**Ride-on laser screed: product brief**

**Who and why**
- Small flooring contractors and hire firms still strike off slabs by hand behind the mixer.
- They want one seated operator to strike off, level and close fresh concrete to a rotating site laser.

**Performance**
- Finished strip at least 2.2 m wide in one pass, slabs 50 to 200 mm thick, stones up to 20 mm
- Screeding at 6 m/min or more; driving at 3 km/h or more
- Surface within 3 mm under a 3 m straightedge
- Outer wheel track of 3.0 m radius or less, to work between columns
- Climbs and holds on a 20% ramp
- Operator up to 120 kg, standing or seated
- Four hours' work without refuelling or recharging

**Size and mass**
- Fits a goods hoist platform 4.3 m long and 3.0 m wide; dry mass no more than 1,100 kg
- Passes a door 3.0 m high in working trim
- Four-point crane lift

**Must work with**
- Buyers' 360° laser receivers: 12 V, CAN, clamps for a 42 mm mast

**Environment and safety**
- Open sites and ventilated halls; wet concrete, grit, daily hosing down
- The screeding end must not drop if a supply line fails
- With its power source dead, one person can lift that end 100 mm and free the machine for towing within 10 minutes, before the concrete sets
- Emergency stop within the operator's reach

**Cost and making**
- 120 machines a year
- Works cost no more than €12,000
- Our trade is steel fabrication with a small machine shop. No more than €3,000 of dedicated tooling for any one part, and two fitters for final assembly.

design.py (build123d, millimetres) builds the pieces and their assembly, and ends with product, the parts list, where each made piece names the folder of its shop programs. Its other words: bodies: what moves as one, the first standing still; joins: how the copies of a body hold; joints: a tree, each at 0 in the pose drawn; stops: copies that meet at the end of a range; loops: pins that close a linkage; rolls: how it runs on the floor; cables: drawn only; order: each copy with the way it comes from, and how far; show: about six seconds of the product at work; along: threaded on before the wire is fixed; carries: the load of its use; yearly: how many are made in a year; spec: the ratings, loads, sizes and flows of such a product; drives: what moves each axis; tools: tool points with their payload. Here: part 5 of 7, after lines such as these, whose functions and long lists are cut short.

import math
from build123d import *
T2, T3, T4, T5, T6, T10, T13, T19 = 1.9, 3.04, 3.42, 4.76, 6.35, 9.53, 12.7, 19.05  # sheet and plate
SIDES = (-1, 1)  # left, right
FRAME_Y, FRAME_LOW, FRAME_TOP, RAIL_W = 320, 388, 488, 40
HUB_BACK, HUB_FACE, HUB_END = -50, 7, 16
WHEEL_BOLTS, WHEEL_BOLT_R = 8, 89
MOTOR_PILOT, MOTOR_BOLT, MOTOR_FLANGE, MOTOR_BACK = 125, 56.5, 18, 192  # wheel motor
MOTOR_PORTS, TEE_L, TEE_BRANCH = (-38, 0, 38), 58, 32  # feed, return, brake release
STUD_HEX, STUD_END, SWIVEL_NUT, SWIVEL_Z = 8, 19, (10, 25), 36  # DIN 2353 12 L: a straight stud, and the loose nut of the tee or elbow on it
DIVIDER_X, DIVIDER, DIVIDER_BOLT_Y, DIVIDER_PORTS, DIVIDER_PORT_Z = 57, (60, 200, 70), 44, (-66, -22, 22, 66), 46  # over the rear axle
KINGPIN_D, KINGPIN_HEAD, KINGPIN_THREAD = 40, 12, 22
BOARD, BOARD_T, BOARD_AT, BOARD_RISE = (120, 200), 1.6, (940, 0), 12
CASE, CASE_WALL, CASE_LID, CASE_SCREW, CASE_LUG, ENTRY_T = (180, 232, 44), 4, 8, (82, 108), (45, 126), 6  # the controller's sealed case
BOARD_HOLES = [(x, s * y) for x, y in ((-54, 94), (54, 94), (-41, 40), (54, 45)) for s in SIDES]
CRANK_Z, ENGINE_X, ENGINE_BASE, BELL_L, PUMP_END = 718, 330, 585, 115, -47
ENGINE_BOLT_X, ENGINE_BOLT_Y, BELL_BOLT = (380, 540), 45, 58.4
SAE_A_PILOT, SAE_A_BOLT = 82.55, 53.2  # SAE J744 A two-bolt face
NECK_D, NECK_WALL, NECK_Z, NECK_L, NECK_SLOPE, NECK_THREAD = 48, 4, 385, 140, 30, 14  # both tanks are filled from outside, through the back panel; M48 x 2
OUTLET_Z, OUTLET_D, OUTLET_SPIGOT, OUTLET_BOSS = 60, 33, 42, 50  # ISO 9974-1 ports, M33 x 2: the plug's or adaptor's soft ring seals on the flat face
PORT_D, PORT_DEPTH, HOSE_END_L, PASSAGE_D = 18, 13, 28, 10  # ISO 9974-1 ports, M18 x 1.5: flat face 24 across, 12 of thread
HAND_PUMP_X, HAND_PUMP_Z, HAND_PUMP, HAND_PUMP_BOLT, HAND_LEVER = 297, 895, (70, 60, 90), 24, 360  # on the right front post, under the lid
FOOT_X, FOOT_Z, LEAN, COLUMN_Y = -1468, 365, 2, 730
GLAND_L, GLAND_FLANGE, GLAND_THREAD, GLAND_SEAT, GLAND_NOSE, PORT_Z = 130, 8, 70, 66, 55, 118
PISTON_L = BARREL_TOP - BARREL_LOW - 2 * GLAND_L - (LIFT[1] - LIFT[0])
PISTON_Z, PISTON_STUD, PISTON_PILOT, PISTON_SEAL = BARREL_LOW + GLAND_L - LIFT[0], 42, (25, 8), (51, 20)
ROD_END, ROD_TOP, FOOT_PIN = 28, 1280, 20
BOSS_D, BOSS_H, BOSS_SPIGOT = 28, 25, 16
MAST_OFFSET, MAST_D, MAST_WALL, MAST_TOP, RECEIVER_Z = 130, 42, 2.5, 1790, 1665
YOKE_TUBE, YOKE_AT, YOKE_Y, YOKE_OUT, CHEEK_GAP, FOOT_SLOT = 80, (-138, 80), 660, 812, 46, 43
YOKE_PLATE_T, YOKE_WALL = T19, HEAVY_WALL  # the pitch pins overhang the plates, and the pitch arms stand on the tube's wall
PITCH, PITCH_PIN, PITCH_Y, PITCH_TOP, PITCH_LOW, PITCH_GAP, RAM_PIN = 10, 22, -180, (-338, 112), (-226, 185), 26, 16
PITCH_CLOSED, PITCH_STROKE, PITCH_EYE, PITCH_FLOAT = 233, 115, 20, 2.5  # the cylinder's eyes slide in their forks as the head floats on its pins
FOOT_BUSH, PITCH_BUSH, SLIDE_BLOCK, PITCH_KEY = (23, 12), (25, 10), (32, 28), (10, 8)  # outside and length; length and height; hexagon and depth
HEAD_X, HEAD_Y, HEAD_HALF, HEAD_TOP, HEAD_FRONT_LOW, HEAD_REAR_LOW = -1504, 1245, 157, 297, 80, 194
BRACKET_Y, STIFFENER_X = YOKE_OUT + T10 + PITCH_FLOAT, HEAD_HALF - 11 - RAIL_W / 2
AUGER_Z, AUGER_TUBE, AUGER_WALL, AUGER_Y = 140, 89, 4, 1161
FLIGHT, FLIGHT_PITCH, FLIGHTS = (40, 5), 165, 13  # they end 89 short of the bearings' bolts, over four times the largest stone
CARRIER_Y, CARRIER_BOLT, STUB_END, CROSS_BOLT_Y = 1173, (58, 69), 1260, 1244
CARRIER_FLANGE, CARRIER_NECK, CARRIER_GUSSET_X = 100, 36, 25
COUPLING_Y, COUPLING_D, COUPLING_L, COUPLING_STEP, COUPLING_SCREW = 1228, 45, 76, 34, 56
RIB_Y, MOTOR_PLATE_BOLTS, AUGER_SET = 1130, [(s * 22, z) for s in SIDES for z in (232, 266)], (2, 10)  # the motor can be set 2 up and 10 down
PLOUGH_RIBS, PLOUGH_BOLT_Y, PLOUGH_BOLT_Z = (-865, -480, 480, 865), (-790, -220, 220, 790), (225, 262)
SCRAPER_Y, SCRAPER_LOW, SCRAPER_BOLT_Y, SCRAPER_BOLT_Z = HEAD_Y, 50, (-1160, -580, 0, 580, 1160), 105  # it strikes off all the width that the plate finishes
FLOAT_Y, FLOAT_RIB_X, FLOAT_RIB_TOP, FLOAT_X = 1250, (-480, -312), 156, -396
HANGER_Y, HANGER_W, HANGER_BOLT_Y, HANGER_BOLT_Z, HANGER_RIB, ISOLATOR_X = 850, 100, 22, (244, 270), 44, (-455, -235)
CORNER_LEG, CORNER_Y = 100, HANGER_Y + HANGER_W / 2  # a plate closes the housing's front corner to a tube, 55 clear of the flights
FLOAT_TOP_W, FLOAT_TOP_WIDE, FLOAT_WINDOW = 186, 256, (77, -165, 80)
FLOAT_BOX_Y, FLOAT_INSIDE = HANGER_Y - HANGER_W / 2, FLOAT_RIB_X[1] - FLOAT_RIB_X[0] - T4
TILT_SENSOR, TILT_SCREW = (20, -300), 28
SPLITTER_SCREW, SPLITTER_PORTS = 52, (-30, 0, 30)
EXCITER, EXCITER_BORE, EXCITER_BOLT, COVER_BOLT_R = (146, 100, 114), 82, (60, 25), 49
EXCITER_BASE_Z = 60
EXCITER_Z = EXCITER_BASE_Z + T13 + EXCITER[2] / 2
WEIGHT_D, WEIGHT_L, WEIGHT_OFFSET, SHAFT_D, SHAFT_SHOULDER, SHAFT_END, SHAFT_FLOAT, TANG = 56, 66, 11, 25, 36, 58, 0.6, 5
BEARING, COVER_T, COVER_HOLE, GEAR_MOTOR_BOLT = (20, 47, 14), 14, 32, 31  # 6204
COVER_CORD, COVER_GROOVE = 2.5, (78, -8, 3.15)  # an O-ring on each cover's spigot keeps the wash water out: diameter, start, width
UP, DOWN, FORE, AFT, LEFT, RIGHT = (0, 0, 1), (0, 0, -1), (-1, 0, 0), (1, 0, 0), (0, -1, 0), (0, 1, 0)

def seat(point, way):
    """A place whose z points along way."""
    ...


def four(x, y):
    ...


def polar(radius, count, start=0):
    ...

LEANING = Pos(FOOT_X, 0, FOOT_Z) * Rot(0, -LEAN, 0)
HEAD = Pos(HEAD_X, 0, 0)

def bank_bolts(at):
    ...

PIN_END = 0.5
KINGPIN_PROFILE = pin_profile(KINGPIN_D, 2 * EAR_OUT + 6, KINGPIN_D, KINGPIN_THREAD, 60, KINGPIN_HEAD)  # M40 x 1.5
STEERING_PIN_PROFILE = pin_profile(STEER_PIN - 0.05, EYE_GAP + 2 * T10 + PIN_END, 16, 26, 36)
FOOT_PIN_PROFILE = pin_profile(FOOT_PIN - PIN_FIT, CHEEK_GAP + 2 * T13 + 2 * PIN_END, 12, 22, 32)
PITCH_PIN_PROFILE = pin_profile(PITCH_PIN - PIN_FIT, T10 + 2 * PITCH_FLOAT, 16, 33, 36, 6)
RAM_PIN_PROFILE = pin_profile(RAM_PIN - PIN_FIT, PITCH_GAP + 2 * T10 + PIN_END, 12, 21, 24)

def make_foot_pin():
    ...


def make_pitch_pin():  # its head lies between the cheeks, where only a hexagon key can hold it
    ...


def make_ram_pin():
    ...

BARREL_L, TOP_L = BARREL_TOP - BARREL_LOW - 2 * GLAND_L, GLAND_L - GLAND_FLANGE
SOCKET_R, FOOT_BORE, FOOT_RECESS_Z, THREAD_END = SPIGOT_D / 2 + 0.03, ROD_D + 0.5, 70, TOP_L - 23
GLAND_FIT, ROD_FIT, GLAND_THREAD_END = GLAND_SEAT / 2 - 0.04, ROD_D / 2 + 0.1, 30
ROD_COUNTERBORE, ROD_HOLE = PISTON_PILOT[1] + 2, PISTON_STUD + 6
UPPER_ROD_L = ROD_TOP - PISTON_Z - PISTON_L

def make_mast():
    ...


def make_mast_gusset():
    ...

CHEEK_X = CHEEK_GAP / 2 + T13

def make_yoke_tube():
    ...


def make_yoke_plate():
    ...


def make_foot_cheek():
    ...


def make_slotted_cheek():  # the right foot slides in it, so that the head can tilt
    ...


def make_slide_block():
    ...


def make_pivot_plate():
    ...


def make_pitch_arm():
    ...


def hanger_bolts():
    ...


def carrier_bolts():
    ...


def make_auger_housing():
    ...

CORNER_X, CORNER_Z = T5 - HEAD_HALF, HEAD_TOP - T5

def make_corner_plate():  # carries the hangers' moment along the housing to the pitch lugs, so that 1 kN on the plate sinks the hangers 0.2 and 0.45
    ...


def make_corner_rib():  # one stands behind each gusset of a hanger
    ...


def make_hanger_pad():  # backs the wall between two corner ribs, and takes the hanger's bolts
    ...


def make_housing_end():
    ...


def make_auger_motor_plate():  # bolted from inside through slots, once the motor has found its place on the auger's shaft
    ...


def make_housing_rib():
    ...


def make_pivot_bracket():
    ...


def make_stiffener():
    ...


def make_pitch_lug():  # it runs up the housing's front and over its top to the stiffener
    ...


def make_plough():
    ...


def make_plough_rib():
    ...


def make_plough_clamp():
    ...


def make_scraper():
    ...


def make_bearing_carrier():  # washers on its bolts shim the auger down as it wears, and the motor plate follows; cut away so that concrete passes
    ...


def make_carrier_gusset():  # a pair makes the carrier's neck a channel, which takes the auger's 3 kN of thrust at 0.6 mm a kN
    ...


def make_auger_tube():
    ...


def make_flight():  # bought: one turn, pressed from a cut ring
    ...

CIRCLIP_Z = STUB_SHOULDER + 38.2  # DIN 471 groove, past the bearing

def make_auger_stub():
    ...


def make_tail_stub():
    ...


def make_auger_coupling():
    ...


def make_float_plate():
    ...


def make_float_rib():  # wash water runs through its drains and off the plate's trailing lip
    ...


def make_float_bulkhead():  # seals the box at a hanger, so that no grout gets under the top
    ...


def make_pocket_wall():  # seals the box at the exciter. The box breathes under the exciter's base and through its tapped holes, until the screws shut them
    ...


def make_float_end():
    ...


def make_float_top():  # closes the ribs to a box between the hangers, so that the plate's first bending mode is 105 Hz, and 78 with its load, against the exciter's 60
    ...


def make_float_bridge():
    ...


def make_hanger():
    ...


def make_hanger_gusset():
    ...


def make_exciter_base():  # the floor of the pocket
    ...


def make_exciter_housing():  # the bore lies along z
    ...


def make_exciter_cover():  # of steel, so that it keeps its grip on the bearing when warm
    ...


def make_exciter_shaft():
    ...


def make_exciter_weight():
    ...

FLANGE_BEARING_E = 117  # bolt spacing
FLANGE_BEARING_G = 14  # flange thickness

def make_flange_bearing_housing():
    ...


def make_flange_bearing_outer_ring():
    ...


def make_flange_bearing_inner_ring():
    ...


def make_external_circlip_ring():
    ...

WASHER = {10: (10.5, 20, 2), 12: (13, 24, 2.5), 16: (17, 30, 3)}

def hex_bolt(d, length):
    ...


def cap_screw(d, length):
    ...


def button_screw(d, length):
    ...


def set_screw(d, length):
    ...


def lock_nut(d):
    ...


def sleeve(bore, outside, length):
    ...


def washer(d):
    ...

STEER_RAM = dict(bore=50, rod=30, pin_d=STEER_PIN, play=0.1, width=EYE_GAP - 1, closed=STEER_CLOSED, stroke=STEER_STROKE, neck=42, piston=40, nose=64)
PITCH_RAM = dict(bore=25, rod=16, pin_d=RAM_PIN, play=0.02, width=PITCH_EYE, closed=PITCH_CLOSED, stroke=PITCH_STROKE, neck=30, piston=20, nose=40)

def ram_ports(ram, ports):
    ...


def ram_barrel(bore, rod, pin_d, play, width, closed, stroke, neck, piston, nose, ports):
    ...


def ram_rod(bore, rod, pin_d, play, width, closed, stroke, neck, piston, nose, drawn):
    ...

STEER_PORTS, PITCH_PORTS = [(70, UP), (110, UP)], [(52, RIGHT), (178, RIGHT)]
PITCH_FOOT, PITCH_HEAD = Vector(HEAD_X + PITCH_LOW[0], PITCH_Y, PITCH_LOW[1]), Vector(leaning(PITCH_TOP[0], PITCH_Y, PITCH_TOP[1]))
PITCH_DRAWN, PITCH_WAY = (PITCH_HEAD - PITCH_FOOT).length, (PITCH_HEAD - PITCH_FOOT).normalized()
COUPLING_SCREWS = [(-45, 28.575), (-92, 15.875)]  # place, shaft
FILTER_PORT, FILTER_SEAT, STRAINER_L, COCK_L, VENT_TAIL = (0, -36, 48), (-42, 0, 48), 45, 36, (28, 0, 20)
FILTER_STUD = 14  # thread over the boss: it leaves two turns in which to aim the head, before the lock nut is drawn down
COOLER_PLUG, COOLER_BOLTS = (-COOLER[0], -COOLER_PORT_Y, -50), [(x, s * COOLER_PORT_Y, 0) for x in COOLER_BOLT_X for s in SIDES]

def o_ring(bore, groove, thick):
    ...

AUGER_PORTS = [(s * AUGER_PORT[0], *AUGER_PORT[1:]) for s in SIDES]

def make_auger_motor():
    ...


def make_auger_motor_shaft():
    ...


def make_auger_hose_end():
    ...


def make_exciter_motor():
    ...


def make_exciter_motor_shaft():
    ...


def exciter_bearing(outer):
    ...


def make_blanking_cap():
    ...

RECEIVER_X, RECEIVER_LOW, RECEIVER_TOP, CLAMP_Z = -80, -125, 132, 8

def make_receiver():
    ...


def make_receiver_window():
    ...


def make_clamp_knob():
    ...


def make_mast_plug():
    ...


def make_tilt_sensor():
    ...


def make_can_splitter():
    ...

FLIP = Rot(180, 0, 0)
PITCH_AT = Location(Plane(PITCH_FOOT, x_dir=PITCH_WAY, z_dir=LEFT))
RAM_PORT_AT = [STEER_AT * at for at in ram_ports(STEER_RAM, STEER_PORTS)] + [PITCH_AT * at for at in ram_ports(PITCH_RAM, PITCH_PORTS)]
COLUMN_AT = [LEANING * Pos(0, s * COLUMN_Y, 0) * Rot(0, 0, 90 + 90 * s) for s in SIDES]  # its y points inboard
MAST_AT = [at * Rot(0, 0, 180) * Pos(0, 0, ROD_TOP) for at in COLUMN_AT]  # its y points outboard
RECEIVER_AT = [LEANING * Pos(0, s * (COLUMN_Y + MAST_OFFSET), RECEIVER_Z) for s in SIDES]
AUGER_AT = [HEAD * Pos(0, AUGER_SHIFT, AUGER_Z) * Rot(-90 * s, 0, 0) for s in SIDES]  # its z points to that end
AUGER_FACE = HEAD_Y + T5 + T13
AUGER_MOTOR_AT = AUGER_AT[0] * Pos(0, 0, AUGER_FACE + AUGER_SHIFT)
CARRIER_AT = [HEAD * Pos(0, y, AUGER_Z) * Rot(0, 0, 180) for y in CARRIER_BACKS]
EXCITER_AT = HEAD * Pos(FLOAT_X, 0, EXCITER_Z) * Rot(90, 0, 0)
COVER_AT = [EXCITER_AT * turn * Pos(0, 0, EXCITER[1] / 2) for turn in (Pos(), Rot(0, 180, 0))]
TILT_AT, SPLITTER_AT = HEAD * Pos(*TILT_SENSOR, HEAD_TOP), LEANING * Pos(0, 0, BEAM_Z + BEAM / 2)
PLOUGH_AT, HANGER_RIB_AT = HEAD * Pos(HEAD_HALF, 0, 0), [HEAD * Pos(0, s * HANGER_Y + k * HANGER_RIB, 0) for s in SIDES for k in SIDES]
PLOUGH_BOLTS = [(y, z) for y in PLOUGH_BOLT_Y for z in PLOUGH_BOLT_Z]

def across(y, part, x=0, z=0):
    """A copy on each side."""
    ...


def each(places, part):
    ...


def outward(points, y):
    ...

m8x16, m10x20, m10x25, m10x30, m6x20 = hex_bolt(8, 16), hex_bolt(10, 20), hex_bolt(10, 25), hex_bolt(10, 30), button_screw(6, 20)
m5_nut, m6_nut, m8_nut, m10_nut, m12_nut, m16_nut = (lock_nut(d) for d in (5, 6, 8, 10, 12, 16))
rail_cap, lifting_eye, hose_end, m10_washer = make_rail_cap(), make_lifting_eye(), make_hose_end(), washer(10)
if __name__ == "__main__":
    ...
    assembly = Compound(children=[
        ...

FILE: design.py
        *each([at * Pos(0, MAST_OFFSET, T13) for at in MAST_AT], make_mast()),  # Mast
        *each([at * Pos(0, MAST_OFFSET - MAST_D / 2, T13) for at in MAST_AT], make_mast_gusset()),  # Mast gusset
        *each([at * Pos(0, 0, T13) for at in MAST_AT], hex_bolt(20, 40)),  # Mast bolt
        *each([at * Pos(0, MAST_OFFSET, MAST_TOP - ROD_TOP) for at in MAST_AT], make_mast_plug()),  # Mast plug
        *each(RECEIVER_AT, make_receiver()),  # Receiver
        *each(RECEIVER_AT, make_receiver_window()),  # Receiver window
        *each([at * seat((MAST_D / 2 + 50, 0, CLAMP_Z), AFT) for at in RECEIVER_AT], make_clamp_knob()),  # Clamp knob

        LEANING * Pos(YOKE_AT[0], 0, YOKE_AT[1]) * make_yoke_tube(),  # Yoke tube-1
        *each([LEANING * Pos(0, s * (YOKE_Y + YOKE_PLATE_T / 2), 0) for s in SIDES], make_yoke_plate()),  # Yoke plate
        *each([COLUMN_AT[0] * Rot(0, 0, 180) * Pos(k * (CHEEK_GAP + T13) / 2, 0, 0) for k in SIDES], make_foot_cheek()),  # Foot cheek
        *each([COLUMN_AT[1] * Rot(0, 0, 180) * Pos(k * (CHEEK_GAP + T13) / 2, 0, 0) for k in SIDES], make_slotted_cheek()),  # Slotted cheek
        *each([LEANING * Pos(0, s * (YOKE_OUT + T10 / 2), 0) for s in SIDES], make_pivot_plate()),  # Pivot plate
        *each([COLUMN_AT[0] * Rot(0, 0, 180) * seat((k * CHEEK_GAP / 2, 0, 0), (k, 0, 0)) for k in SIDES], sleeve(FOOT_PIN, *FOOT_BUSH)),  # Foot bush
        *each([LEANING * Location(Plane((k * CHEEK_GAP / 2, COLUMN_Y, 0), x_dir=RIGHT, z_dir=(k, 0, 0))) for k in SIDES], make_slide_block()),  # Slide block
        *each(outward([(FOOT_X, FOOT_Z)], YOKE_OUT), sleeve(PITCH_PIN, *PITCH_BUSH)),  # Pitch bush
        *each([LEANING * Pos(0, PITCH_Y + s * (PITCH_GAP + T10) / 2, 0) for s in SIDES], make_pitch_arm()),  # Pitch arm
        *each([LEANING * seat((CHEEK_X + PIN_END, s * COLUMN_Y, 0), FORE) for s in SIDES], make_foot_pin()),  # Foot pin
        *each([LEANING * seat((-CHEEK_X - PIN_END, s * COLUMN_Y, 0), FORE) for s in SIDES], sleeve(13, 37, 3)),  # Foot pin washer
        *each([LEANING * seat((-CHEEK_X - PIN_END - 3, s * COLUMN_Y, 0), FORE) for s in SIDES], m12_nut),  # Foot pin nut
        *each(outward([(FOOT_X, FOOT_Z)], YOKE_OUT - PITCH_FLOAT), make_pitch_pin()),  # Pitch pin
        *each(outward([(FOOT_X, FOOT_Z)], BRACKET_Y + T10), m16_nut),  # Pitch pin nut
        PITCH_AT * ram_barrel(**PITCH_RAM, ports=PITCH_PORTS),  # Pitch cylinder-1
        PITCH_AT * ram_rod(**PITCH_RAM, drawn=PITCH_DRAWN),  # Pitch cylinder rod-1
        *each(RAM_PORT_AT, hose_end),  # Hose end
        *each([seat(p + (0, -PITCH_GAP / 2 - T10, 0), RIGHT) for p in (PITCH_FOOT, PITCH_HEAD)], make_ram_pin()),  # Ram pin
        *each([seat(p + (0, PITCH_GAP / 2 + T10 + PIN_END, 0), RIGHT) for p in (PITCH_FOOT, PITCH_HEAD)], washer(12)),  # Ram pin washer
        *each([seat(p + (0, PITCH_GAP / 2 + T10 + PIN_END + WASHER[12][2], 0), RIGHT) for p in (PITCH_FOOT, PITCH_HEAD)], m12_nut),  # Ram pin nut

        HEAD * make_auger_housing(),  # Auger housing-1
        *across(HEAD_Y + T5 / 2, make_housing_end(), HEAD_X),  # Housing end
        HEAD * Pos(CORNER_X + CORNER_LEG / 2, 0, CORNER_Z - CORNER_LEG / 2) * Rot(0, -45, 0) * make_corner_plate(),  # Corner plate-1
        *each(HANGER_RIB_AT, make_corner_rib()),  # Corner rib
        *across(HANGER_Y, make_hanger_pad(), HEAD_X + CORNER_X),  # Hanger pad
        HEAD * Pos(0, T13 / 2 - AUGER_FACE, AUGER_Z) * make_auger_motor_plate(),  # Auger motor plate-1
        *each([HEAD * seat((x, -HEAD_Y, z), RIGHT) for x, z in MOTOR_PLATE_BOLTS], m10_washer),  # Motor plate washer
        *each([HEAD * seat((x, WASHER[10][2] - HEAD_Y, z), RIGHT) for x, z in MOTOR_PLATE_BOLTS], m10x20),  # Motor plate bolt
        *across(RIB_Y, make_housing_rib(), HEAD_X, HEAD_TOP),  # Housing rib
        *across(BRACKET_Y + T10 / 2, make_pivot_bracket(), HEAD_X),  # Pivot bracket
        HEAD * Pos(STIFFENER_X, 0, HEAD_TOP + RAIL_W / 2) * make_stiffener(),  # Stiffener-1
        *each([Pos(PITCH_FOOT + (0, s * (PITCH_GAP + T10) / 2, 0)) for s in SIDES], make_pitch_lug()),  # Pitch lug
        PLOUGH_AT * make_plough(),  # Plough-1
        *each([PLOUGH_AT * Pos(0, y, 0) for y in PLOUGH_RIBS], make_plough_rib()),  # Plough rib
        *each([PLOUGH_AT * Pos(T5, y, 0) for y in PLOUGH_BOLT_Y], make_plough_clamp()),  # Plough clamp
        *each([PLOUGH_AT * seat((2 * T5, y, z), AFT) for y, z in PLOUGH_BOLTS], hex_bolt(12, 30)),  # Plough bolt
        *each([PLOUGH_AT * seat((-T5, y, z), FORE) for y, z in PLOUGH_BOLTS], m12_nut),  # Plough nut
        HEAD * Pos(T5 - HEAD_HALF, 0, 0) * make_scraper(),  # Scraper-1
        *each([HEAD * seat((-HEAD_HALF, y, SCRAPER_BOLT_Z), FORE) for y in SCRAPER_BOLT_Y], m10x25),  # Scraper bolt
        *each([HEAD * seat((2 * T5 - HEAD_HALF, y, SCRAPER_BOLT_Z), AFT) for y in SCRAPER_BOLT_Y], m10_washer),  # Scraper washer
        *each([HEAD * seat((2 * T5 + WASHER[10][2] - HEAD_HALF, y, SCRAPER_BOLT_Z), AFT) for y in SCRAPER_BOLT_Y], m10_nut),  # Scraper nut
        TILT_AT * make_tilt_sensor(),  # Tilt sensor-1
        SPLITTER_AT * make_can_splitter(),  # CAN splitter-1
        *each([at * Pos(0, s * y, 5) for at, y in ((TILT_AT, TILT_SCREW), (SPLITTER_AT, SPLITTER_SCREW)) for s in SIDES], button_screw(5, 10)),  # Sensor screw
        AUGER_AT[1] * make_auger_tube(),  # Auger tube-1
        *each([AUGER_AT[1] * Pos(0, 0, (k - FLIGHTS / 2) * FLIGHT_PITCH) for k in range(FLIGHTS)], make_flight()),  # Flight
        AUGER_AT[0] * Pos(0, 0, AUGER_Y) * make_auger_stub(),  # Auger stub-1
        AUGER_AT[1] * Pos(0, 0, AUGER_Y) * make_tail_stub(),  # Tail stub-1
        *each(CARRIER_AT, make_bearing_carrier()),  # Bearing carrier
        *each([at * Pos(s * CARRIER_GUSSET_X, 0, 0) for at in CARRIER_AT for s in SIDES], make_carrier_gusset()),  # Carrier gusset
        *each([at * Pos(0, 0, CARRIER_Y + T6) for at in AUGER_AT], make_flange_bearing_housing()),  # Auger bearing housing
        *each([at * Pos(0, 0, CARRIER_Y + T6) for at in AUGER_AT], make_flange_bearing_outer_ring()),  # Auger bearing outer ring
        *each([at * Pos(0, 0, CARRIER_Y + T6) for at in AUGER_AT], make_flange_bearing_inner_ring()),  # Auger bearing inner ring
        *each([at * Pos(0, 0, AUGER_Y + CIRCLIP_Z + 0.05) for at in AUGER_AT], make_external_circlip_ring()),  # Auger circlip
        *each([at * Pos(x, y, CARRIER_Y) * FLIP for at in AUGER_AT for x, y in polar(FLANGE_BEARING_E / 2, 2)], hex_bolt(14, 40)),  # Auger bearing bolt
        *each([at * Pos(x, y, CARRIER_Y + T6 + FLANGE_BEARING_G) for at in AUGER_AT for x, y in polar(FLANGE_BEARING_E / 2, 2)], lock_nut(14)),  # Auger bearing nut
        *each([HEAD * seat((x, y, HEAD_TOP - T5 - T6), DOWN) for x, y in carrier_bolts()], hex_bolt(12, 50)),  # Carrier bolt
        *each([HEAD * Pos(x, y, HEAD_TOP) for x, y in carrier_bolts()], m12_nut),  # Carrier nut
        AUGER_AT[0] * Pos(0, 0, COUPLING_Y) * make_auger_coupling(),  # Auger coupling-1
        AUGER_AT[0] * seat((0, -COUPLING_D / 2, CROSS_BOLT_Y), LEFT) * hex_bolt(10, 65),  # Coupling bolt-1
        AUGER_AT[0] * seat((0, COUPLING_D / 2, CROSS_BOLT_Y), RIGHT) * m10_nut,  # Coupling nut-1
        AUGER_AT[0] * seat((0, COUPLING_D / 2, COUPLING_Y + COUPLING_SCREW), RIGHT) * set_screw(8, 10),  # Auger set screw-1
        AUGER_MOTOR_AT * make_auger_motor(),  # Auger motor-1
        AUGER_MOTOR_AT * make_auger_motor_shaft(),  # Auger motor shaft-1
        *each([AUGER_MOTOR_AT * seat(p, RIGHT) for p in AUGER_PORTS], make_auger_hose_end()),  # Auger hose end
        *each([AUGER_MOTOR_AT * Pos(x, y, 14) for x, y in polar(SAE_A_BOLT, 2)], cap_screw(10, 25)),  # Auger motor screw

        HEAD * make_float_plate(),  # Float plate-1
        *each([HEAD * Pos(x, 0, 0) for x in FLOAT_RIB_X], make_float_rib()),  # Float rib
        *across(FLOAT_Y + T4 / 2, make_float_end(), HEAD_X),  # Float end
        *across(FLOAT_BOX_Y - T3 / 2, make_float_bulkhead(), HEAD_X + FLOAT_X),  # Float bulkhead
        *each([HEAD * Pos(FLOAT_X, y + s * T3 / 2, 0) for s, y in zip(SIDES, FLOAT_WINDOW[1:])], make_pocket_wall()),  # Pocket wall

        HEAD * Pos(FLOAT_X, 0, FLOAT_RIB_TOP) * make_float_top(),  # Float top-1
        *across(HANGER_Y, make_float_bridge(), HEAD_X + FLOAT_X, FLOAT_RIB_TOP),  # Float bridge
        *across(HANGER_Y, make_hanger(), HEAD_X),  # Hanger
        *each(HANGER_RIB_AT, make_hanger_gusset()),  # Hanger gusset
        *each([HEAD * seat((-HEAD_HALF - T6, y, z), FORE) for y, z in hanger_bolts()], m10_washer),  # Hanger washer
        *each([HEAD * seat((-HEAD_HALF - T6 - WASHER[10][2], y, z), FORE) for y, z in hanger_bolts()], m10x25),  # Hanger bolt
        HEAD * Pos(FLOAT_X, 0, EXCITER_BASE_Z) * make_exciter_base(),  # Exciter base-1
        EXCITER_AT * make_exciter_housing(),  # Exciter housing-1
        *each([HEAD * Pos(FLOAT_X + x, y, EXCITER_Z + EXCITER[2] / 2) for x, y in four(*EXCITER_BOLT)], m10_washer),  # Exciter washer
        *each([HEAD * Pos(FLOAT_X + x, y, EXCITER_Z + EXCITER[2] / 2 + WASHER[10][2]) for x, y in four(*EXCITER_BOLT)], cap_screw(10, 130)),  # Exciter screw
        *each(COVER_AT, make_exciter_cover()),  # Exciter cover
        *each([at * Pos(0, 0, COVER_GROOVE[1] + COVER_GROOVE[2] / 2) for at in COVER_AT], o_ring(EXCITER_BORE, COVER_GROOVE[0], COVER_CORD)),  # Exciter O-ring
        *each([at * Pos(x, y, COVER_T) for at in COVER_AT for x, y in polar(COVER_BOLT_R, 4, 45)], cap_screw(6, 25)),  # Exciter cover screw
        *each([at * Pos(0, 0, -BEARING[2]) for at in COVER_AT], exciter_bearing(True)),  # Exciter bearing outer ring
        *each([at * Pos(0, 0, -BEARING[2]) for at in COVER_AT], exciter_bearing(False)),  # Exciter bearing inner ring
        EXCITER_AT * make_exciter_shaft(),  # Exciter shaft-1
        EXCITER_AT * Pos(0, -WEIGHT_OFFSET, 0) * make_exciter_weight(),  # Exciter weight-1
        EXCITER_AT * seat((0, -SHAFT_D / 2 - 25, 0), LEFT) * set_screw(8, 25),  # Weight set screw-1
        COVER_AT[0] * Pos(0, 0, COVER_T) * make_exciter_motor(),  # Exciter motor-1
        COVER_AT[0] * Pos(0, 0, COVER_T) * make_exciter_motor_shaft(),  # Exciter motor shaft-1
        *each([COVER_AT[0] * Pos(x, y, COVER_T + 8) for x, y in polar(GEAR_MOTOR_BOLT, 2)], cap_screw(6, 16)),  # Exciter motor screw
        COVER_AT[1] * Pos(0, 0, COVER_T) * make_blanking_cap(),  # Blanking cap-1
    ])


# Product
BLUE, CREAM, ZINC, BLACK = "#2b4a73 paint", "#d3d1c2 paint", "zinc steel", "black plastic"
S235, S355, DC01, C45, CRMO, AL6061 = "mild steel S235", "structural steel S355", "steel DC01", "steel C45", "alloy steel 42CrMo4", "aluminium 6061-T6"


def made(material, finish, *names, **more):
    return {name: {"folder": name.lower().replace(" ", "_"), "material": material, "finish": finish, **more} for name in names}


def standard(size, *names):
    return {name: {"bought": size} for name in names}


def unit(name, material, finish, grams, *threads, **more):
    return {"bought": name, "material": material, "finish": finish, "grams": grams, **({"threads": list(threads)} if threads else {}), **more}


def thread(male, d, pitch, start, way, length):
    return {"male": male, "d": d, "pitch": pitch, "from": list(start), "to": list(Vector(start) + Vector(way) * length)}


def pin_thread(profile, pitch):
    return [thread(True, 2 * profile[-3][0], pitch, (0, 0, profile[-1][1]), DOWN, profile[-1][1] - profile[-4][1])]


def port_threads(ram, ports):
    return [thread(False, PORT_D, 1.5, at.position, -at.z_axis.direction, 12) for at in ram_ports(ram, ports)]


def copies(name, first, last=None):
    return [f"{name}-{k}" for k in range(first, (last or first) + 1)]


def nth(k, *names):
    return [f"{name}-{k}" for name in names]


def joined(how, one, *others):
    return [[one, other, how] for other in others]


def put(names, way=None, travel=0):
    return {"put": [names] if isinstance(names, str) else names, **({"from": list(way), "travel": travel} if way else {})}


def led(names, *path):
    return {"put": [names] if isinstance(names, str) else names, "path": [list(move) for move in path]}


def from_sides(name, travel, first=1, count=1, inward=False):
    return [put(copies(name, first + k * count, first + (k + 1) * count - 1), (0, -s if inward else s, 0), travel) for k, s in enumerate(SIDES)]


def group(name, *steps):
    return {"group": name, "steps": list(steps)}


def back(way):
    return tuple(-v for v in way)


ENGINE_UNIT = "air-cooled V-twin petrol engine 688 cm3, 18 kW at 3600 rpm, 48 N m, shaft 28.575, electric start, 12 V 18 A alternator, cable-worked choke and governor (1400 to 3600 rpm)"
PUMP_UNIT = "gear pump 10.5 cm3 with outrigger bearing, two inlet ports, and a check valve before its two-way outlet, SAE A, 36 L/min at 3600 rpm, 250 bar"
WHEEL_MOTOR = "orbital hydraulic wheel motor 315 cm3, 700 N m, taper roller bearings, keyed shaft 32, case check valves, high-pressure shaft seal, 800 N m spring-applied brake with its own release port (15 bar)"
AUGER_MOTOR = "orbital hydraulic motor 100 cm3, 240 N m, SAE A flange, keyed shaft 25, case check valves, high-pressure shaft seal"
EXCITER_MOTOR = "hydraulic gear motor 1.2 cm3, 3 N m, 4500 rpm, one way, tang shaft, 25 bar shaft seal, O-ring on its pilot, with over-run check valve"
STEER_UNIT = "hydraulic cylinder 50/30 x 250, 528 closed, eye ends for 25 mm pins, both ports at the base, 180 bar"
PITCH_UNIT = "short hydraulic cylinder 25/16 x 115, 233 closed, bushed eye ends for 16 mm pins, 180 bar"
STAY_UNIT = "gas spring with eyes 8/18, stroke 150, length 385, 400 N"
TAPER_UNIT, FLANGE_UNIT = "taper roller bearing 30208, 40 x 80 x 19.75", "oval flanged bearing unit UCFL206, shaft 30, bolts 117 apart"
MOUNT_UNIT, HINGE_UNIT = "rubber buffer mount 50 x 30 M10, two studs 28 mm", "butt hinge 60 x 50 x 2, stainless, M5 holes"
ISOLATOR_UNIT, CASE_UNIT = "rubber buffer mount 50 x 30 M10, 55 shore a, two studs 28 mm", "die-cast enclosure 232 x 180 x 52, IP66, gasketed clear lid, with two split cable entry frames"
TRAVEL_BANK = ("sectional load-sensing valve, two compensated proportional sections, coils 12 V 18 W: inlet with 10 bar bypass compensator and 180 bar relief; steering 8 L/min with pilot checks and shock valves; "
               "travel 32 L/min, A and B to tank at rest, with double counterbalance valve and two brake-release shuttles; two ports for a hand pump")
HEAD_BANK = ("sectional load-sensing valve, closed inlet, five compensated proportional sections, coils 12 V 18 W: two lifts 7.5 L/min, A and B to tank at rest, with screw-in manual overrides; "
             "exciter 4.5 L/min at its spool stop, free return; pitch 1.5 L/min with pilot checks, and 180 bar shock and anti-cavitation valves on their cylinder side; auger 18 L/min with shock valves")
RECEIVER_UNIT, SEAT_UNIT = "laser receiver 360 deg, 200 mm window, CAN, 12 V 3 W, with mast clamp", "stool seat on a chromed post with foot ring"
PORT_THREAD, TANK_THREAD = thread(True, PORT_D, 1.5, (0, 0, 0), DOWN, 11), thread(True, OUTLET_D, 2, (0, 0, 0), DOWN, 16)
SWIVEL_THREAD = thread(False, PORT_D, 1.5, (0, 0, SWIVEL_NUT[0]), UP, STUD_END - SWIVEL_NUT[0])
CAP_THREAD = thread(False, NECK_D, 2, (0, 0, 0), DOWN, NECK_THREAD - 2)

PIECES = {
    **made(S355, BLUE, "Axle box", "Axle box back", "Motor plate", "Rear rail", "Front rail", "Cross tube", "Tail tube", "Fork plate", "Steering lug", "Lifting eye", "Seat arm", "Tow lug", "Tail plate",
           "Tail web", "Roll block", "Portal post", "Arm tube", "Brace", "Column plate", "Knuckle housing", "Steering arm", "Knuckle nose", "Stop bar", "Barrel foot", "Barrel", "Barrel pad", "Yoke tube",
           "Yoke plate", "Foot cheek", "Slotted cheek", "Pivot plate", "Pitch arm", "Auger housing", "Pivot bracket", "Pitch lug", "Auger stub", "Tail stub", "Bearing carrier", "Axle rib", "Portal strut",
           "Fork packer", "Fork ear", "Carrier gusset", "Hanger pad"),
    **made(S235, BLUE, "Tail rail", "Rail cap", "Fork web", "Rear deck", "Front post", "Middle post", "Rear post", "Top deck", "Stay bracket", "Plinth side", "Plinth back", "Eye pad", "Footboard gusset",
           "Tread", "Seat socket", "Front deck", "Hood tab", "Portal tie", "Arm plate", "Beam", "Engine bed", "Mast arm", "Mast", "Mast gusset", "Housing end", "Auger motor plate", "Housing rib",
           "Stiffener", "Plough", "Plough rib", "Plough clamp", "Auger tube", "Float plate", "Float rib", "Float top", "Float end", "Float bridge", "Hanger", "Hanger gusset", "Exciter base",
           "Float bulkhead", "Pocket wall", "Corner plate", "Corner rib", "Hand pump bracket"),
    **made("stainless steel 304", "stainless steel", "Column shim"),
    **made(CRMO, BLUE, "Roll journal"),
    **made(S355, BLUE, "Barrel top", threads=[thread(False, GLAND_THREAD, 1.5, (0, 0, TOP_L), DOWN, TOP_L - THREAD_END)]),
    **made(DC01, CREAM, "Nose panel", "Left panel", "Right panel", "Quarter panel", "Back panel", "Lid", "Lid skirt", "Console shell", "Console side", "Switch panel", "Service flap", "Front hood",
           "Hood back", "Hose cover", "Cover cheek"),
    **made(S235, CREAM, "Console bar", "Stay tab"),
    **made(DC01, "black paint", "Tank front", "Tank back", "Tank foot", "Tank baffle"),
    **made(DC01, BLUE, "Battery tray"),
    **made(S235, "black paint", "Battery strap"),
    **made(S235, "black paint", "Filler neck", threads=[thread(True, NECK_D, 2, (0, 0, NECK_L), DOWN, NECK_THREAD)]),
    **made(S235, "black paint", "Tank boss", threads=[thread(False, OUTLET_D, 2, (0, 0, BOSS_H), DOWN, BOSS_H + 3)]),
    **made(S235, BLUE, "Port boss", threads=[thread(False, PORT_D, 1.5, (0, 0, BOSS_H), DOWN, PORT_DEPTH)]),
    **made("aluminium 6063-T6", "#b4b6ae paint", "Rim"),
    **made("aluminium 5052-H32", "#b4b6ae paint", "Spoke plate"),
    **made(S355, ZINC, "Hub flange", "Stop washer"),
    **made(C45, ZINC, "Hub washer", "Auger coupling", "Exciter weight", "Exciter cover"),
    **made(C45, "steel", "Kingpin spacer", "Kingpin sleeve", "Exciter shaft"),
    **made(CRMO, ZINC, "Hub", "Kingpin", "Steering pin", "Foot pin", "Pitch pin", "Ram pin"),
    **made(C45, "steel", "Piston", threads=[thread(True, 24, 3, (0, 0, s * (PISTON_L / 2 + PISTON_STUD)), (0, 0, -s), PISTON_STUD - PISTON_PILOT[1] - 6) for s in SIDES]),
    **made(C45, "chrome", "Lower rod", threads=[thread(False, 24, 3, (0, 0, PISTON_Z - ROD_COUNTERBORE), DOWN, ROD_HOLE - ROD_COUNTERBORE)]),
    **made(C45, "chrome", "Upper rod", threads=[thread(False, 24, 3, (0, 0, ROD_COUNTERBORE), UP, ROD_HOLE - ROD_COUNTERBORE), thread(False, 20, 2.5, (0, 0, UPPER_ROD_L), DOWN, 34)]),
    **made("ductile iron", "blackened steel", "Gland", threads=[thread(True, GLAND_THREAD, 1.5, (0, 0, GLAND_THREAD_END), DOWN, GLAND_THREAD_END - GLAND_FLANGE - 3.15)]),
    **made("phosphor bronze", "bronze", "Thrust washer", "Slide block"),
    **made(AL6061, "black paint", "Hub cap"),
    **made("wear steel 450 HB", BLUE, "Scraper"),
    **made(AL6061, "aluminium", "Exciter housing"),
    **made("FR4", "green", "Controller board"),
    # Screws that go into tapped steel or aluminium, the pistons' studs and the glands are set with medium thread locker
    **standard("ISO4017 M6x20", "Console bolt"), **standard("ISO4017 M8x16", "Manifold bolt", "Cooler bolt"), **standard("ISO4017 M8x20", "Deck bolt", "Divider bolt", "Hand pump bolt"),
    **standard("ISO4017 M8x70", "Seat bolt"), **standard("ISO4017 M10x20", "Column bolt", "Motor plate bolt"), **standard("ISO4017 M10x25", "Engine bolt", "Scraper bolt", "Hanger bolt"),
    **standard("ISO4017 M10x30", "Bell housing bolt"), **standard("ISO4017 M12x30", "Hub bolt", "Plough bolt"), **standard("ISO4017 M12x50", "Carrier bolt"),
    **standard("ISO4017 M14x40", "Auger bearing bolt"), **standard("ISO4017 M16x35", "Stop bolt"), **standard("ISO4017 M20x40", "Mast bolt"),
    **standard("ISO4762 M6x16", "Exciter motor screw"), **standard("ISO4762 M6x25", "Exciter cover screw"), **standard("ISO4762 M6x50", "Hub cap screw"),
    **standard("ISO4762 M10x25", "Wheel screw", "Pump screw", "Auger motor screw"), **standard("ISO4762 M10x130", "Exciter screw"), **standard("ISO4762 M12x30", "Wheel motor screw"),
    **standard("ISO7380 M3x6", "Board screw"), **standard("ISO7380 M5x10", "Sensor screw"), **standard("ISO7380 M5x12", "Hinge screw"), **standard("ISO7380 M5x16", "Display screw", "Case screw"),
    **standard("ISO7380 M6x12", "Hood screw"), **standard("ISO7380 M6x20", "Panel screw", "Flap screw", "Cover screw"),
    **standard("ISO4026 M8x10", "Auger set screw"), **standard("ISO4026 M8x16", "Coupling set screw"), **standard("ISO4026 M8x25", "Weight set screw"),
    **standard("ISO7040 M5", "Hinge nut", "Display nut", "Case nut"), **standard("ISO7040 M6", "Lid knob nut", "Stay nut"), **standard("ISO7040 M8", "Deck nut", "Seat nut"),
    **standard("ISO7040 M10", "Mount nut", "Scraper nut", "Coupling nut"), **standard("ISO7040 M12", "Foot pin nut", "Ram pin nut", "Plough nut", "Carrier nut"),
    **standard("ISO7040 M14", "Auger bearing nut"), **standard("ISO7040 M16", "Steering pin nut", "Pitch pin nut"),
    **standard("ISO7089 M10", "Scraper washer", "Hanger washer", "Exciter washer", "Motor plate washer"), **standard("ISO7089 M12", "Ram pin washer"), **standard("ISO7089 M16", "Steering pin washer"),
    **standard("ORING 59.7x3.5", "Gland O-ring"), **standard("ORING 77.5x2.5", "Exciter O-ring"),
    "Coupling bolt": unit("hexagon bolt ISO 4014 M10 x 65, 8.8, plain shank", ZINC, ZINC, 50, thread(True, 10, 1.5, (0, 0, -65), UP, 26)),
    "Rivet nut": unit("blind rivet nut M6, countersunk head, sheet 1.7-4.5, steel", ZINC, ZINC, 4, thread(False, 6, 1, (0, 0, -7.5), DOWN, 6.5)),
    "Stay screw": unit("shoulder screw ISO 7379 8 x 10, M6", "steel", "blackened steel", 11, thread(True, 6, 1, (0, 0, 0), DOWN, 11)),
    "Lid stay": unit(STAY_UNIT, "steel", "black paint", 170),
    "Lid stay rod": unit(STAY_UNIT, "steel, hard chromed", "chrome", 85),
    "Hose grommet": unit("rubber edge grommet for a 52 x 132 opening, 8 mm panel", "rubber EPDM", "black rubber", 14),
    "Harness grommet": unit("rubber edge grommet for a 70 x 120 opening, 3 mm panel", "rubber EPDM", "black rubber", 11),
    "Vent grommet": unit("rubber grommet 8 x 12, 3 mm panel", "rubber EPDM", "black rubber", 0.8),
    "Foot pin washer": unit("large washer ISO 7093 M12, 13 x 37 x 3", ZINC, ZINC, 22),
    "Kingpin nut": unit("self-locking slotted nut M40 x 1.5, 58 x 14, with nylon ring", ZINC, ZINC, 115, thread(False, KINGPIN_D, 1.5, (0, 0, 0), UP, 10)),
    "Kingpin bearing cup": unit(TAPER_UNIT, "bearing steel 100Cr6", "ground steel", 139),
    "Kingpin bearing cone": unit(TAPER_UNIT, "bearing steel 100Cr6", "ground steel", 281),
    "Kingpin seal": unit("rotary shaft seal 60 x 80 x 8, type A, nbr", "rubber", "black rubber", 38.7),
    "Grease nipple": unit("grease nipple M6, DIN 71412 A, straight", ZINC, ZINC, 3.1, thread(True, 6, 1, (0, 0, 0), DOWN, 5.5)),
    "Roll bush": unit("wrapped composite bush 60 x 65 x 40", "mild steel strip with sintered bronze and PTFE lining", "tin-plated steel", 147),
    "Foot bush": unit("wrapped composite bush 20 x 23 x 12", "mild steel strip with sintered bronze and PTFE lining", "tin-plated steel", 9),
    "Pitch bush": unit("wrapped composite bush 22 x 25 x 10", "mild steel strip with sintered bronze and PTFE lining", "tin-plated steel", 8),
    "Flight": unit("sectional auger flight 170 x 90, pitch 165, 5 thick, right hand, with a hard-faced edge", S355, BLUE, 690),
    "Steering cylinder": unit(STEER_UNIT, "steel", BLUE, 4500, *port_threads(STEER_RAM, STEER_PORTS)),
    "Steering cylinder rod": unit(STEER_UNIT, "steel, hard chromed", "chrome", 3260),
    "Pitch cylinder": unit(PITCH_UNIT, "steel", BLUE, 1000, *port_threads(PITCH_RAM, PITCH_PORTS)),
    "Pitch cylinder rod": unit(PITCH_UNIT, "steel, hard chromed", "chrome", 400),
    "Tyre": unit("solid studded tyre 80/100-21", "rubber NR", "black rubber", 11000),
    "Wheel motor": unit(WHEEL_MOTOR, "cast iron", "dark grey paint", 13500, *[thread(False, PORT_D, 1.5, (x, 0, -MOTOR_BACK), UP, 12) for x in MOTOR_PORTS]),
    "Wheel motor shaft": unit(WHEEL_MOTOR, "steel", "steel", 1600, thread(False, 12, 1.75, (0, 0, HUB_END - 2), DOWN, 28)),
    "Flow divider": unit("gear flow divider and combiner, four sections of 1.7 cm3, 0.7 to 8 L/min each, with cornering valves and towing bypass", "aluminium", "aluminium", 4400,
                         *[thread(False, 8, 1.25, (0, s * DIVIDER_BOLT_Y, 0), UP, 18) for s in SIDES]),
    "Isolator plate": unit(ISOLATOR_UNIT, ZINC, ZINC, 55, thread(True, 10, 1.5, (0, 0, 0), DOWN, 28)),
    "Isolator rubber": unit(ISOLATOR_UNIT, "rubber, 55 shore a", "black rubber", 55),
    "Mount plate": unit(MOUNT_UNIT, ZINC, ZINC, 55, thread(True, 10, 1.5, (0, 0, 0), DOWN, 28)),
    "Mount rubber": unit(MOUNT_UNIT, "rubber, 40 shore a", "black rubber", 55),
    "Engine": unit(ENGINE_UNIT, "aluminium", "aluminium", 34800, *[thread(False, 10, 1.5, (0, y, z), AFT, 22) for y, z in four(BELL_BOLT, BELL_BOLT)],
                   *[thread(False, 10, 1.5, (x - ENGINE_X, s * ENGINE_BOLT_Y, ENGINE_BASE - CRANK_Z), UP, 24) for x in ENGINE_BOLT_X for s in SIDES]),
    "Engine cowl": unit(ENGINE_UNIT, "PP-GF30 over the flywheel", BLACK, 8000),
    "Silencer": unit(ENGINE_UNIT, "steel", "dark grey paint", 4500),
    "Crankshaft": unit(ENGINE_UNIT, "steel", "steel", 1160),
    "Pump coupling": unit("flexible jaw coupling 28.575 / 15.875, keyed", "aluminium", "aluminium", 650, *[thread(False, 8, 1.25, (x, 33, 0), LEFT, 33 - d / 2) for x, d in COUPLING_SCREWS]),
    "Bell housing": unit("pump bell housing, engine face 165.1 to SAE A", "aluminium", "aluminium", 2100, *[thread(False, 10, 1.5, (-BELL_L, s * SAE_A_BOLT, 0), AFT, 18) for s in SIDES]),
    "Pump": unit(PUMP_UNIT, "aluminium", "aluminium", 5200),
    "Pump shaft": unit(PUMP_UNIT, "steel", "steel", 160),
    "Filler cap": unit("sealed petrol screw cap M48 x 2 with NBR gasket", "PA6", "red plastic", 55, CAP_THREAD),
    "Oil cap": unit("oil filler breather cap M48 x 2 with dipstick", "PA6", BLACK, 90, CAP_THREAD),
    "Vent valve": unit("petrol tank vent and roll-over valve M33 x 2, swivel tail for 6 mm hose", "brass", "brass", 220, TANK_THREAD),
    "Return filter": unit("return filter head with bypass, 60 L/min, adjustable stud M33 x 2, with drop pipe", "aluminium", "aluminium", 900, thread(True, OUTLET_D, 2, (0, 0, FILTER_STUD), DOWN, FILTER_STUD + 16),
                          thread(True, 20, 1.5, FILTER_SEAT, FORE, 14)),
    "Filter lock nut": unit("sealing lock nut M33 x 2 for an adjustable stud, with O-ring and retaining ring", ZINC, ZINC, 48, thread(False, OUTLET_D, 2, (0, 0, 0), UP, 10)),
    "Filter element": unit("spin-on hydraulic filter element 20 um, 94 x 145, M20 x 1.5", "steel", "white paint", 600, thread(False, 20, 1.5, (0, 0, 0), UP, 16)),
    "Suction strainer": unit("suction strainer 125 um, 45 L/min, M33 x 2, tail for 25 mm hose", ZINC, ZINC, 380, TANK_THREAD),
    "Fuel cock": unit("fuel cock with strainer on an M33 x 2 adaptor, tail for 6 mm hose", "brass", "brass", 260, TANK_THREAD),
    "Tank plug": unit("hexagon plug M33 x 2, ISO 9974-4, with soft seal", ZINC, ZINC, 190, TANK_THREAD),
    "Oil cooler": unit("air-oil cooler 0.13 kW/K, 60 L/min, with bypass, thermostat and two guarded fans 12 V 40 W", "aluminium", "black paint", 5800,
                       *[thread(False, 8, 1.25, p, DOWN, 16) for p in COOLER_BOLTS]),
    "Battery": unit("starter battery 12 V 35 Ah, sealed lead-acid", "PP", BLACK, 10500),
    "Plus clamp": unit("battery terminal clamp with starter stud and a 30 A cube fuse, insulated", "brass", "red plastic", 130),
    "Minus clamp": unit("battery terminal clamp", "brass", "tin plated", 70),
    "Battery stud": unit("weld stud M8 x 20, ISO 13918 PT, steel 4.8, copper plated", S235, "copper plated steel", 6.55, thread(True, 8, 1.25, (0, 0, 2), UP, 18)),
    "Travel valve bank": unit(TRAVEL_BANK, "cast iron", "dark grey paint", 9000, *[thread(False, 8, 1.25, (x, y, 0), UP, 16) for x, y in bank_bolts((0, 0))]),
    "Head valve bank": unit(HEAD_BANK, "cast iron", "dark grey paint", 12500, *[thread(False, 8, 1.25, (x, y, 0), UP, 16) for x, y in bank_bolts((0, 0))]),
    "Hand pump": unit("emergency hand pump 12 cm3 a stroke with lever and three-position selector: run (both outlets vented), brakes (30 bar relief), lifts (100 bar relief)", "aluminium", "red paint", 1700,
                      *[thread(False, 8, 1.25, (s * HAND_PUMP_BOLT, 0, 0), LEFT, 16) for s in SIDES]),
    "Lock valve": unit("double counterbalance load-holding valve, 20 L/min, 210 bar, banjo bolt M18 x 1.5", "aluminium", "black paint", 750, PORT_THREAD),
    "Hose end": unit("hydraulic adaptor M18 x 1.5, ISO 9974-2 soft seal, with swivel nut", ZINC, ZINC, 70, PORT_THREAD),
    "Hose stud": unit("straight stud coupling DIN 2353 12 L, M18 x 1.5, ISO 9974-2 soft seal", ZINC, ZINC, 50, PORT_THREAD, thread(True, PORT_D, 1.5, (0, 0, STUD_END), DOWN, STUD_END - STUD_HEX)),
    "Hose tee": unit("swivel run tee DIN 2353 12 L, with loose nut M18 x 1.5 and O-ring cone", ZINC, ZINC, 120, SWIVEL_THREAD),
    "Elbow": unit("swivel elbow DIN 2353 12 L, with loose nut M18 x 1.5 and O-ring cone, for 10 mm pipe", ZINC, ZINC, 85, SWIVEL_THREAD),
    "Controller case": unit(CASE_UNIT, "aluminium", "grey paint", 950, *[thread(False, 3, 0.5, (x, y, BOARD_RISE), DOWN, 7) for x, y in BOARD_HOLES],
                            *[thread(False, 5, 0.8, (x, y, CASE[2]), DOWN, 14) for x, y in four(*CASE_SCREW)]),
    "Case lid": unit(CASE_UNIT, "PC", "clear", 240),
    "Wiper": unit("rod wiper 45 x 53 x 5, polyurethane", "rubber, polyurethane", "black rubber", 4),
    "Rod seal": unit("hydraulic rod seal 45 x 55 x 7, polyurethane u-cup, 400 bar", "rubber, polyurethane 93 shore a", "blue", 5.28),
    "Guide band": unit("split rod guide band 45 x 48 x 9.7, bronze-filled PTFE", "PTFE", "bronze", 6, flexible=True),
    "Piston seal": unit("compact piston seal 63 x 51 x 20 with guide rings, nbr", "rubber NBR", "black rubber", 26),
    "Mast plug": unit("soft tube plug 42", "TPE", "black rubber", 18),
    "Receiver": unit(RECEIVER_UNIT, "aluminium", "black paint", 1900, thread(False, 8, 1.25, (62, 0, CLAMP_Z), FORE, 41)),
    "Receiver window": unit(RECEIVER_UNIT, "PC", "#a3182a plastic", 700),
    "Clamp knob": unit("star knob 44, M8 x 50 stud", "PA6 on a steel stud", BLACK, 42, thread(True, 8, 1.25, (0, 0, 0), DOWN, 50)),
    "CAN splitter": unit("CAN distribution box with 120 ohm terminator, four keyed M12 sockets, IP67", "PBT-GF30", BLACK, 160),
    "Tilt sensor": unit("two-axis tilt sensor, CAN, 12 V 0.5 W", "aluminium", "dark grey paint", 180),
    "Auger bearing housing": unit(FLANGE_UNIT, "cast iron", "green paint", 620),
    "Auger bearing outer ring": unit(FLANGE_UNIT, "bearing steel 100Cr6 with rubber seals", "bright steel", 170),
    "Auger bearing inner ring": unit(FLANGE_UNIT, "bearing steel 100Cr6", "bright steel", 140),
    "Auger circlip": unit("shaft circlip DIN 471 30 x 1.5, groove 28.6 x 1.6", "spring steel", "blackened spring steel", 3.158, flexible=True),
    "Auger motor": unit(AUGER_MOTOR, "cast iron", "#1478b4 paint", 5900, *[thread(False, PORT_D, 1.5, p, LEFT, 12) for p in AUGER_PORTS]),
    "Auger motor shaft": unit(AUGER_MOTOR, "steel", "steel", 520),
    "Auger hose end": unit("hydraulic adaptor M18 x 1.5 with crimped hose ferrule", ZINC, ZINC, 150, PORT_THREAD),
    "Exciter motor": unit(EXCITER_MOTOR, "aluminium", "aluminium", 1000),
    "Exciter motor shaft": unit(EXCITER_MOTOR, "steel", "steel", 95),
    "Exciter bearing outer ring": unit("ball bearing 6204-2RS C4, 20 x 47 x 14", "bearing steel 100Cr6", "bright steel", 75),
    "Exciter bearing inner ring": unit("ball bearing 6204-2RS C4, 20 x 47 x 14", "bearing steel 100Cr6", "bright steel", 31),
    "Blanking cap": unit("end cap seal 32 x 8, nbr", "rubber NBR", "black rubber", 9),
    "Hinge fixed leaf": unit(HINGE_UNIT, "stainless steel 304", "stainless steel", 35),
    "Hinge moving leaf": unit(HINGE_UNIT, "stainless steel 304", "stainless steel", 28),
    "Lid knob": unit("mushroom knob 28, M6 x 12 stud", "PA6 on a steel stud", "grey plastic", 12, thread(True, 6, 1, (0, 0, 0), DOWN, 12)),
    "Joystick": unit("single-axis Hall joystick, spring centred, 5 V, M40 x 1.5 bush", "PA6", "light grey plastic", 190, thread(True, 40, 1.5, (0, 0, 0), DOWN, 15)),
    "Joystick nut": unit("lock nut M40 x 1.5", "brass", "nickel plated", 22, thread(False, 40, 1.5, (0, 0, 0), UP, 5)),
    "Stop button": unit("emergency stop button 22 mm, 40 mm head, twist release, 2 NC, 16 A", "PA6", "red plastic", 56, thread(True, 22, 1.5, (0, 0, 0), DOWN, 13)),
    "Key switch": unit("ignition key switch 22 mm, off-on-start, 12 V 30 A", "zinc", BLACK, 70, thread(True, 22, 1.5, (0, 0, 0), DOWN, 13)),
    "Switch nut": unit("lock nut M22 x 1.5", "PA6", "grey plastic", 4, thread(False, 22, 1.5, (0, 0, 0), UP, 6)),
    "Toggle switch": unit("sealed toggle switch M12, on-off-on, 12 V 10 A", "brass", "chrome", 27, thread(True, 12, 1, (0, 0, 0), UP, 12)),
    "Toggle nut": unit("lock nut M12 x 1", "brass", "nickel plated", 2, thread(False, 12, 1, (0, 0, 0), UP, 3)),
    "Fuse holder": unit("sealed panel fuse holder M12 x 1 with a 15 A fuse 6.3 x 32", "PA6", BLACK, 14, thread(True, 12, 1, (0, 0, 0), DOWN, 12)),
    "Fuse holder nut": unit("lock nut M12 x 1", "brass", "nickel plated", 2, thread(False, 12, 1, (0, 0, 0), UP, 3)),
    "Throttle control": unit("twist-to-lock push-pull throttle control, 50 travel, bush M12 x 1, with Bowden cable", "PA6 on steel", BLACK, 190, thread(True, 12, 1, (0, 0, 0), DOWN, 14)),
    "Choke control": unit("pull choke control with friction bush M12 x 1, 30 travel, with Bowden cable", "PA6 on steel", BLACK, 130, thread(True, 12, 1, (0, 0, 0), DOWN, 14)),
    "Control nut": unit("lock nut M12 x 1", "brass", "nickel plated", 2, thread(False, 12, 1, (0, 0, 0), UP, 3)),
    "Display": unit("touch display 7 inch, CAN, 12 V 6 W, IP65", "PC", BLACK, 620),
    "Seat": unit(SEAT_UNIT, "PP", "#a9bcc4 plastic", 1900),
    "Seat post": unit(SEAT_UNIT, "steel", "chrome", 3200),
}
for name, profile, pitch in [("Kingpin", KINGPIN_PROFILE, 1.5), ("Steering pin", STEERING_PIN_PROFILE, 2), ("Foot pin", FOOT_PIN_PROFILE, 1.75), ("Pitch pin", PITCH_PIN_PROFILE, 2), ("Ram pin", RAM_PIN_PROFILE, 1.75)]:
    PIECES[name]["threads"] = pin_thread(profile, pitch)

WHEEL_NAMES = ["front left wheel", "front right wheel", "rear left wheel", "rear right wheel"]
ROD_NAMES, BLOCK_NAMES = ["left rod", "right rod"], ["front block", "rear block"]
BODIES = {
    "rear frame": [],
    "crank": nth(1, "Crankshaft", "Pump coupling", "Pump shaft") + copies("Coupling set screw", 1, 2),
    "lid": nth(1, "Lid", "Lid skirt", "Lid knob", "Lid knob nut", "Stay tab", "Stay screw", "Stay nut") + nth(2, "Lid knob", "Lid knob nut") + copies("Hinge moving leaf", 1, 2)
    + [c for k in (1, 2, 5, 6) for c in nth(k, "Hinge screw", "Hinge nut")],
    "stay tube": ["Lid stay-1"],
    "stay rod": ["Lid stay rod-1"],
    "knuckle": nth(1, "Knuckle housing", "Knuckle nose", "Roll journal", "Grease nipple", "Stop bar", "Stop washer", "Stop bolt") + nth(2, "Steering pin", "Steering pin washer", "Steering pin nut")
    + [c for k in (1, 2) for c in nth(k, "Steering arm", "Kingpin bearing cup", "Kingpin seal", "Thrust washer")],
    "steering barrel": ["Steering cylinder-1", *copies("Hose end", 7, 8)],
    "steering rod": ["Steering cylinder rod-1"],
    "front frame": nth(1, "Axle box", "Axle box back", "Front deck", "Hose grommet", "Portal tie", "Beam", "Head valve bank", "Front hood", "Hood back", "Hose cover", "CAN splitter")
    + [c for k in (1, 2) for c in nth(k, "Motor plate", "Front rail", "Lifting eye", "Tail plate", "Tail web", "Roll block", "Portal post", "Arm tube", "Brace", "Arm plate", "Roll bush", "Wheel motor",
                                      "Axle rib", "Portal strut", "Hose stud", "Hose tee", "Lock valve", "Cover cheek", "Barrel foot", "Barrel", "Barrel top", "Gland", "Gland O-ring", "Elbow")]
    + [c for k in range(1, 5) for c in nth(k, "Hood tab", "Hood screw", "Cover screw", "Column plate", "Column shim", "Barrel pad", "Port boss", "Guide band", "Wiper", "Rod seal")]
    + copies("Rail cap", 3, 4) + copies("Wheel motor screw", 1, 8) + copies("Hose end", 1, 4) + copies("Hose stud", 7, 8) + nth(3, "Lid knob", "Lid knob nut")
    + copies("Manifold bolt", 3, 4) + copies("Column bolt", 1, 16) + copies("Sensor screw", 3, 4) + copies("Rivet nut", 39, 42),
    **{name: nth(k, "Wheel motor shaft", "Hub", "Hub flange", "Hub washer", "Hub bolt", "Spoke plate", "Rim", "Tyre", "Hub cap") + copies("Wheel screw", (k - 1) * WHEEL_BOLTS + 1, k * WHEEL_BOLTS)
       + copies("Hub cap screw", 2 * k - 1, 2 * k) for k, name in enumerate(WHEEL_NAMES, 1)},
    **{name: nth(k, "Piston", "Piston seal", "Lower rod", "Upper rod", "Mast arm", "Mast", "Mast gusset", "Mast bolt", "Mast plug", "Receiver", "Receiver window", "Clamp knob",
                 "Foot pin", "Foot pin washer", "Foot pin nut") for k, name in enumerate(ROD_NAMES, 1)},
    **{name: nth(k, "Slide block") for k, name in enumerate(BLOCK_NAMES, 1)},
    "yoke": ["Yoke tube-1", *nth(2, "Ram pin", "Ram pin washer", "Ram pin nut")] + [c for k in (1, 2) for c in nth(k, "Yoke plate", "Foot cheek", "Slotted cheek", "Pivot plate", "Pitch arm", "Foot bush", "Pitch bush")],
    "pitch barrel": ["Pitch cylinder-1", *copies("Hose end", 9, 10)],
    "pitch rod": ["Pitch cylinder rod-1"],
    "head": nth(1, "Auger housing", "Auger motor plate", "Stiffener", "Plough", "Scraper", "Tilt sensor", "Auger motor", "Float plate", "Float top", "Exciter base", "Exciter housing", "Exciter motor",
                "Corner plate", "Blanking cap", "Ram pin", "Ram pin washer", "Ram pin nut")
    + [c for k in (1, 2) for c in nth(k, "Housing end", "Housing rib", "Pivot bracket", "Pitch lug", "Pitch pin", "Pitch pin nut", "Sensor screw", "Bearing carrier", "Auger bearing housing",
                                      "Auger bearing outer ring", "Auger hose end", "Auger motor screw", "Float rib", "Float end", "Float bridge", "Hanger", "Exciter cover",
                                      "Exciter bearing outer ring", "Exciter motor screw", "Exciter O-ring", "Hanger pad", "Float bulkhead", "Pocket wall")]
    + [c for k in range(1, 5) for c in nth(k, "Plough rib", "Plough clamp", "Auger bearing bolt", "Auger bearing nut", "Carrier bolt", "Carrier nut", "Hanger gusset", "Carrier gusset",
                                           "Corner rib", "Exciter screw", "Exciter washer", "Motor plate bolt", "Motor plate washer", "Isolator rubber")]
    + [c for k in range(1, 6) for c in nth(k, "Scraper bolt", "Scraper washer", "Scraper nut")] + [c for k in range(1, 9) for c in nth(k, "Plough bolt", "Plough nut", "Exciter cover screw", "Hanger bolt", "Hanger washer")]
    + copies("Isolator plate", 1, 8) + copies("Mount nut", 9, 16),
    "auger": nth(1, "Auger tube", "Auger stub", "Tail stub", "Auger coupling", "Coupling bolt", "Coupling nut", "Auger set screw", "Auger motor shaft") + copies("Flight", 1, FLIGHTS) + copies("Auger bearing inner ring", 1, 2)
    + copies("Auger circlip", 1, 2),
    "exciter": nth(1, "Exciter shaft", "Exciter weight", "Weight set screw", "Exciter motor shaft") + copies("Exciter bearing inner ring", 1, 2),
}

JOINS = [  # the welds are MIG fillets; covers, tanks, wheels and the columns' butt seams are TIG welded
    *joined("weld", "Axle box-2", "Motor plate-3", "Motor plate-4", "Rear deck-1"),
    *joined("weld", "Axle box-1", "Motor plate-1", "Motor plate-2", "Front deck-1", "Hood tab-1", "Hood tab-3"),
    *joined("weld", "Cross tube-1", "Steering lug-1", "Steering lug-2", "Rear deck-1"),
    *joined("weld", "Tail tube-1", "Plinth back-1", "Tread-1", "Rear deck-1"),
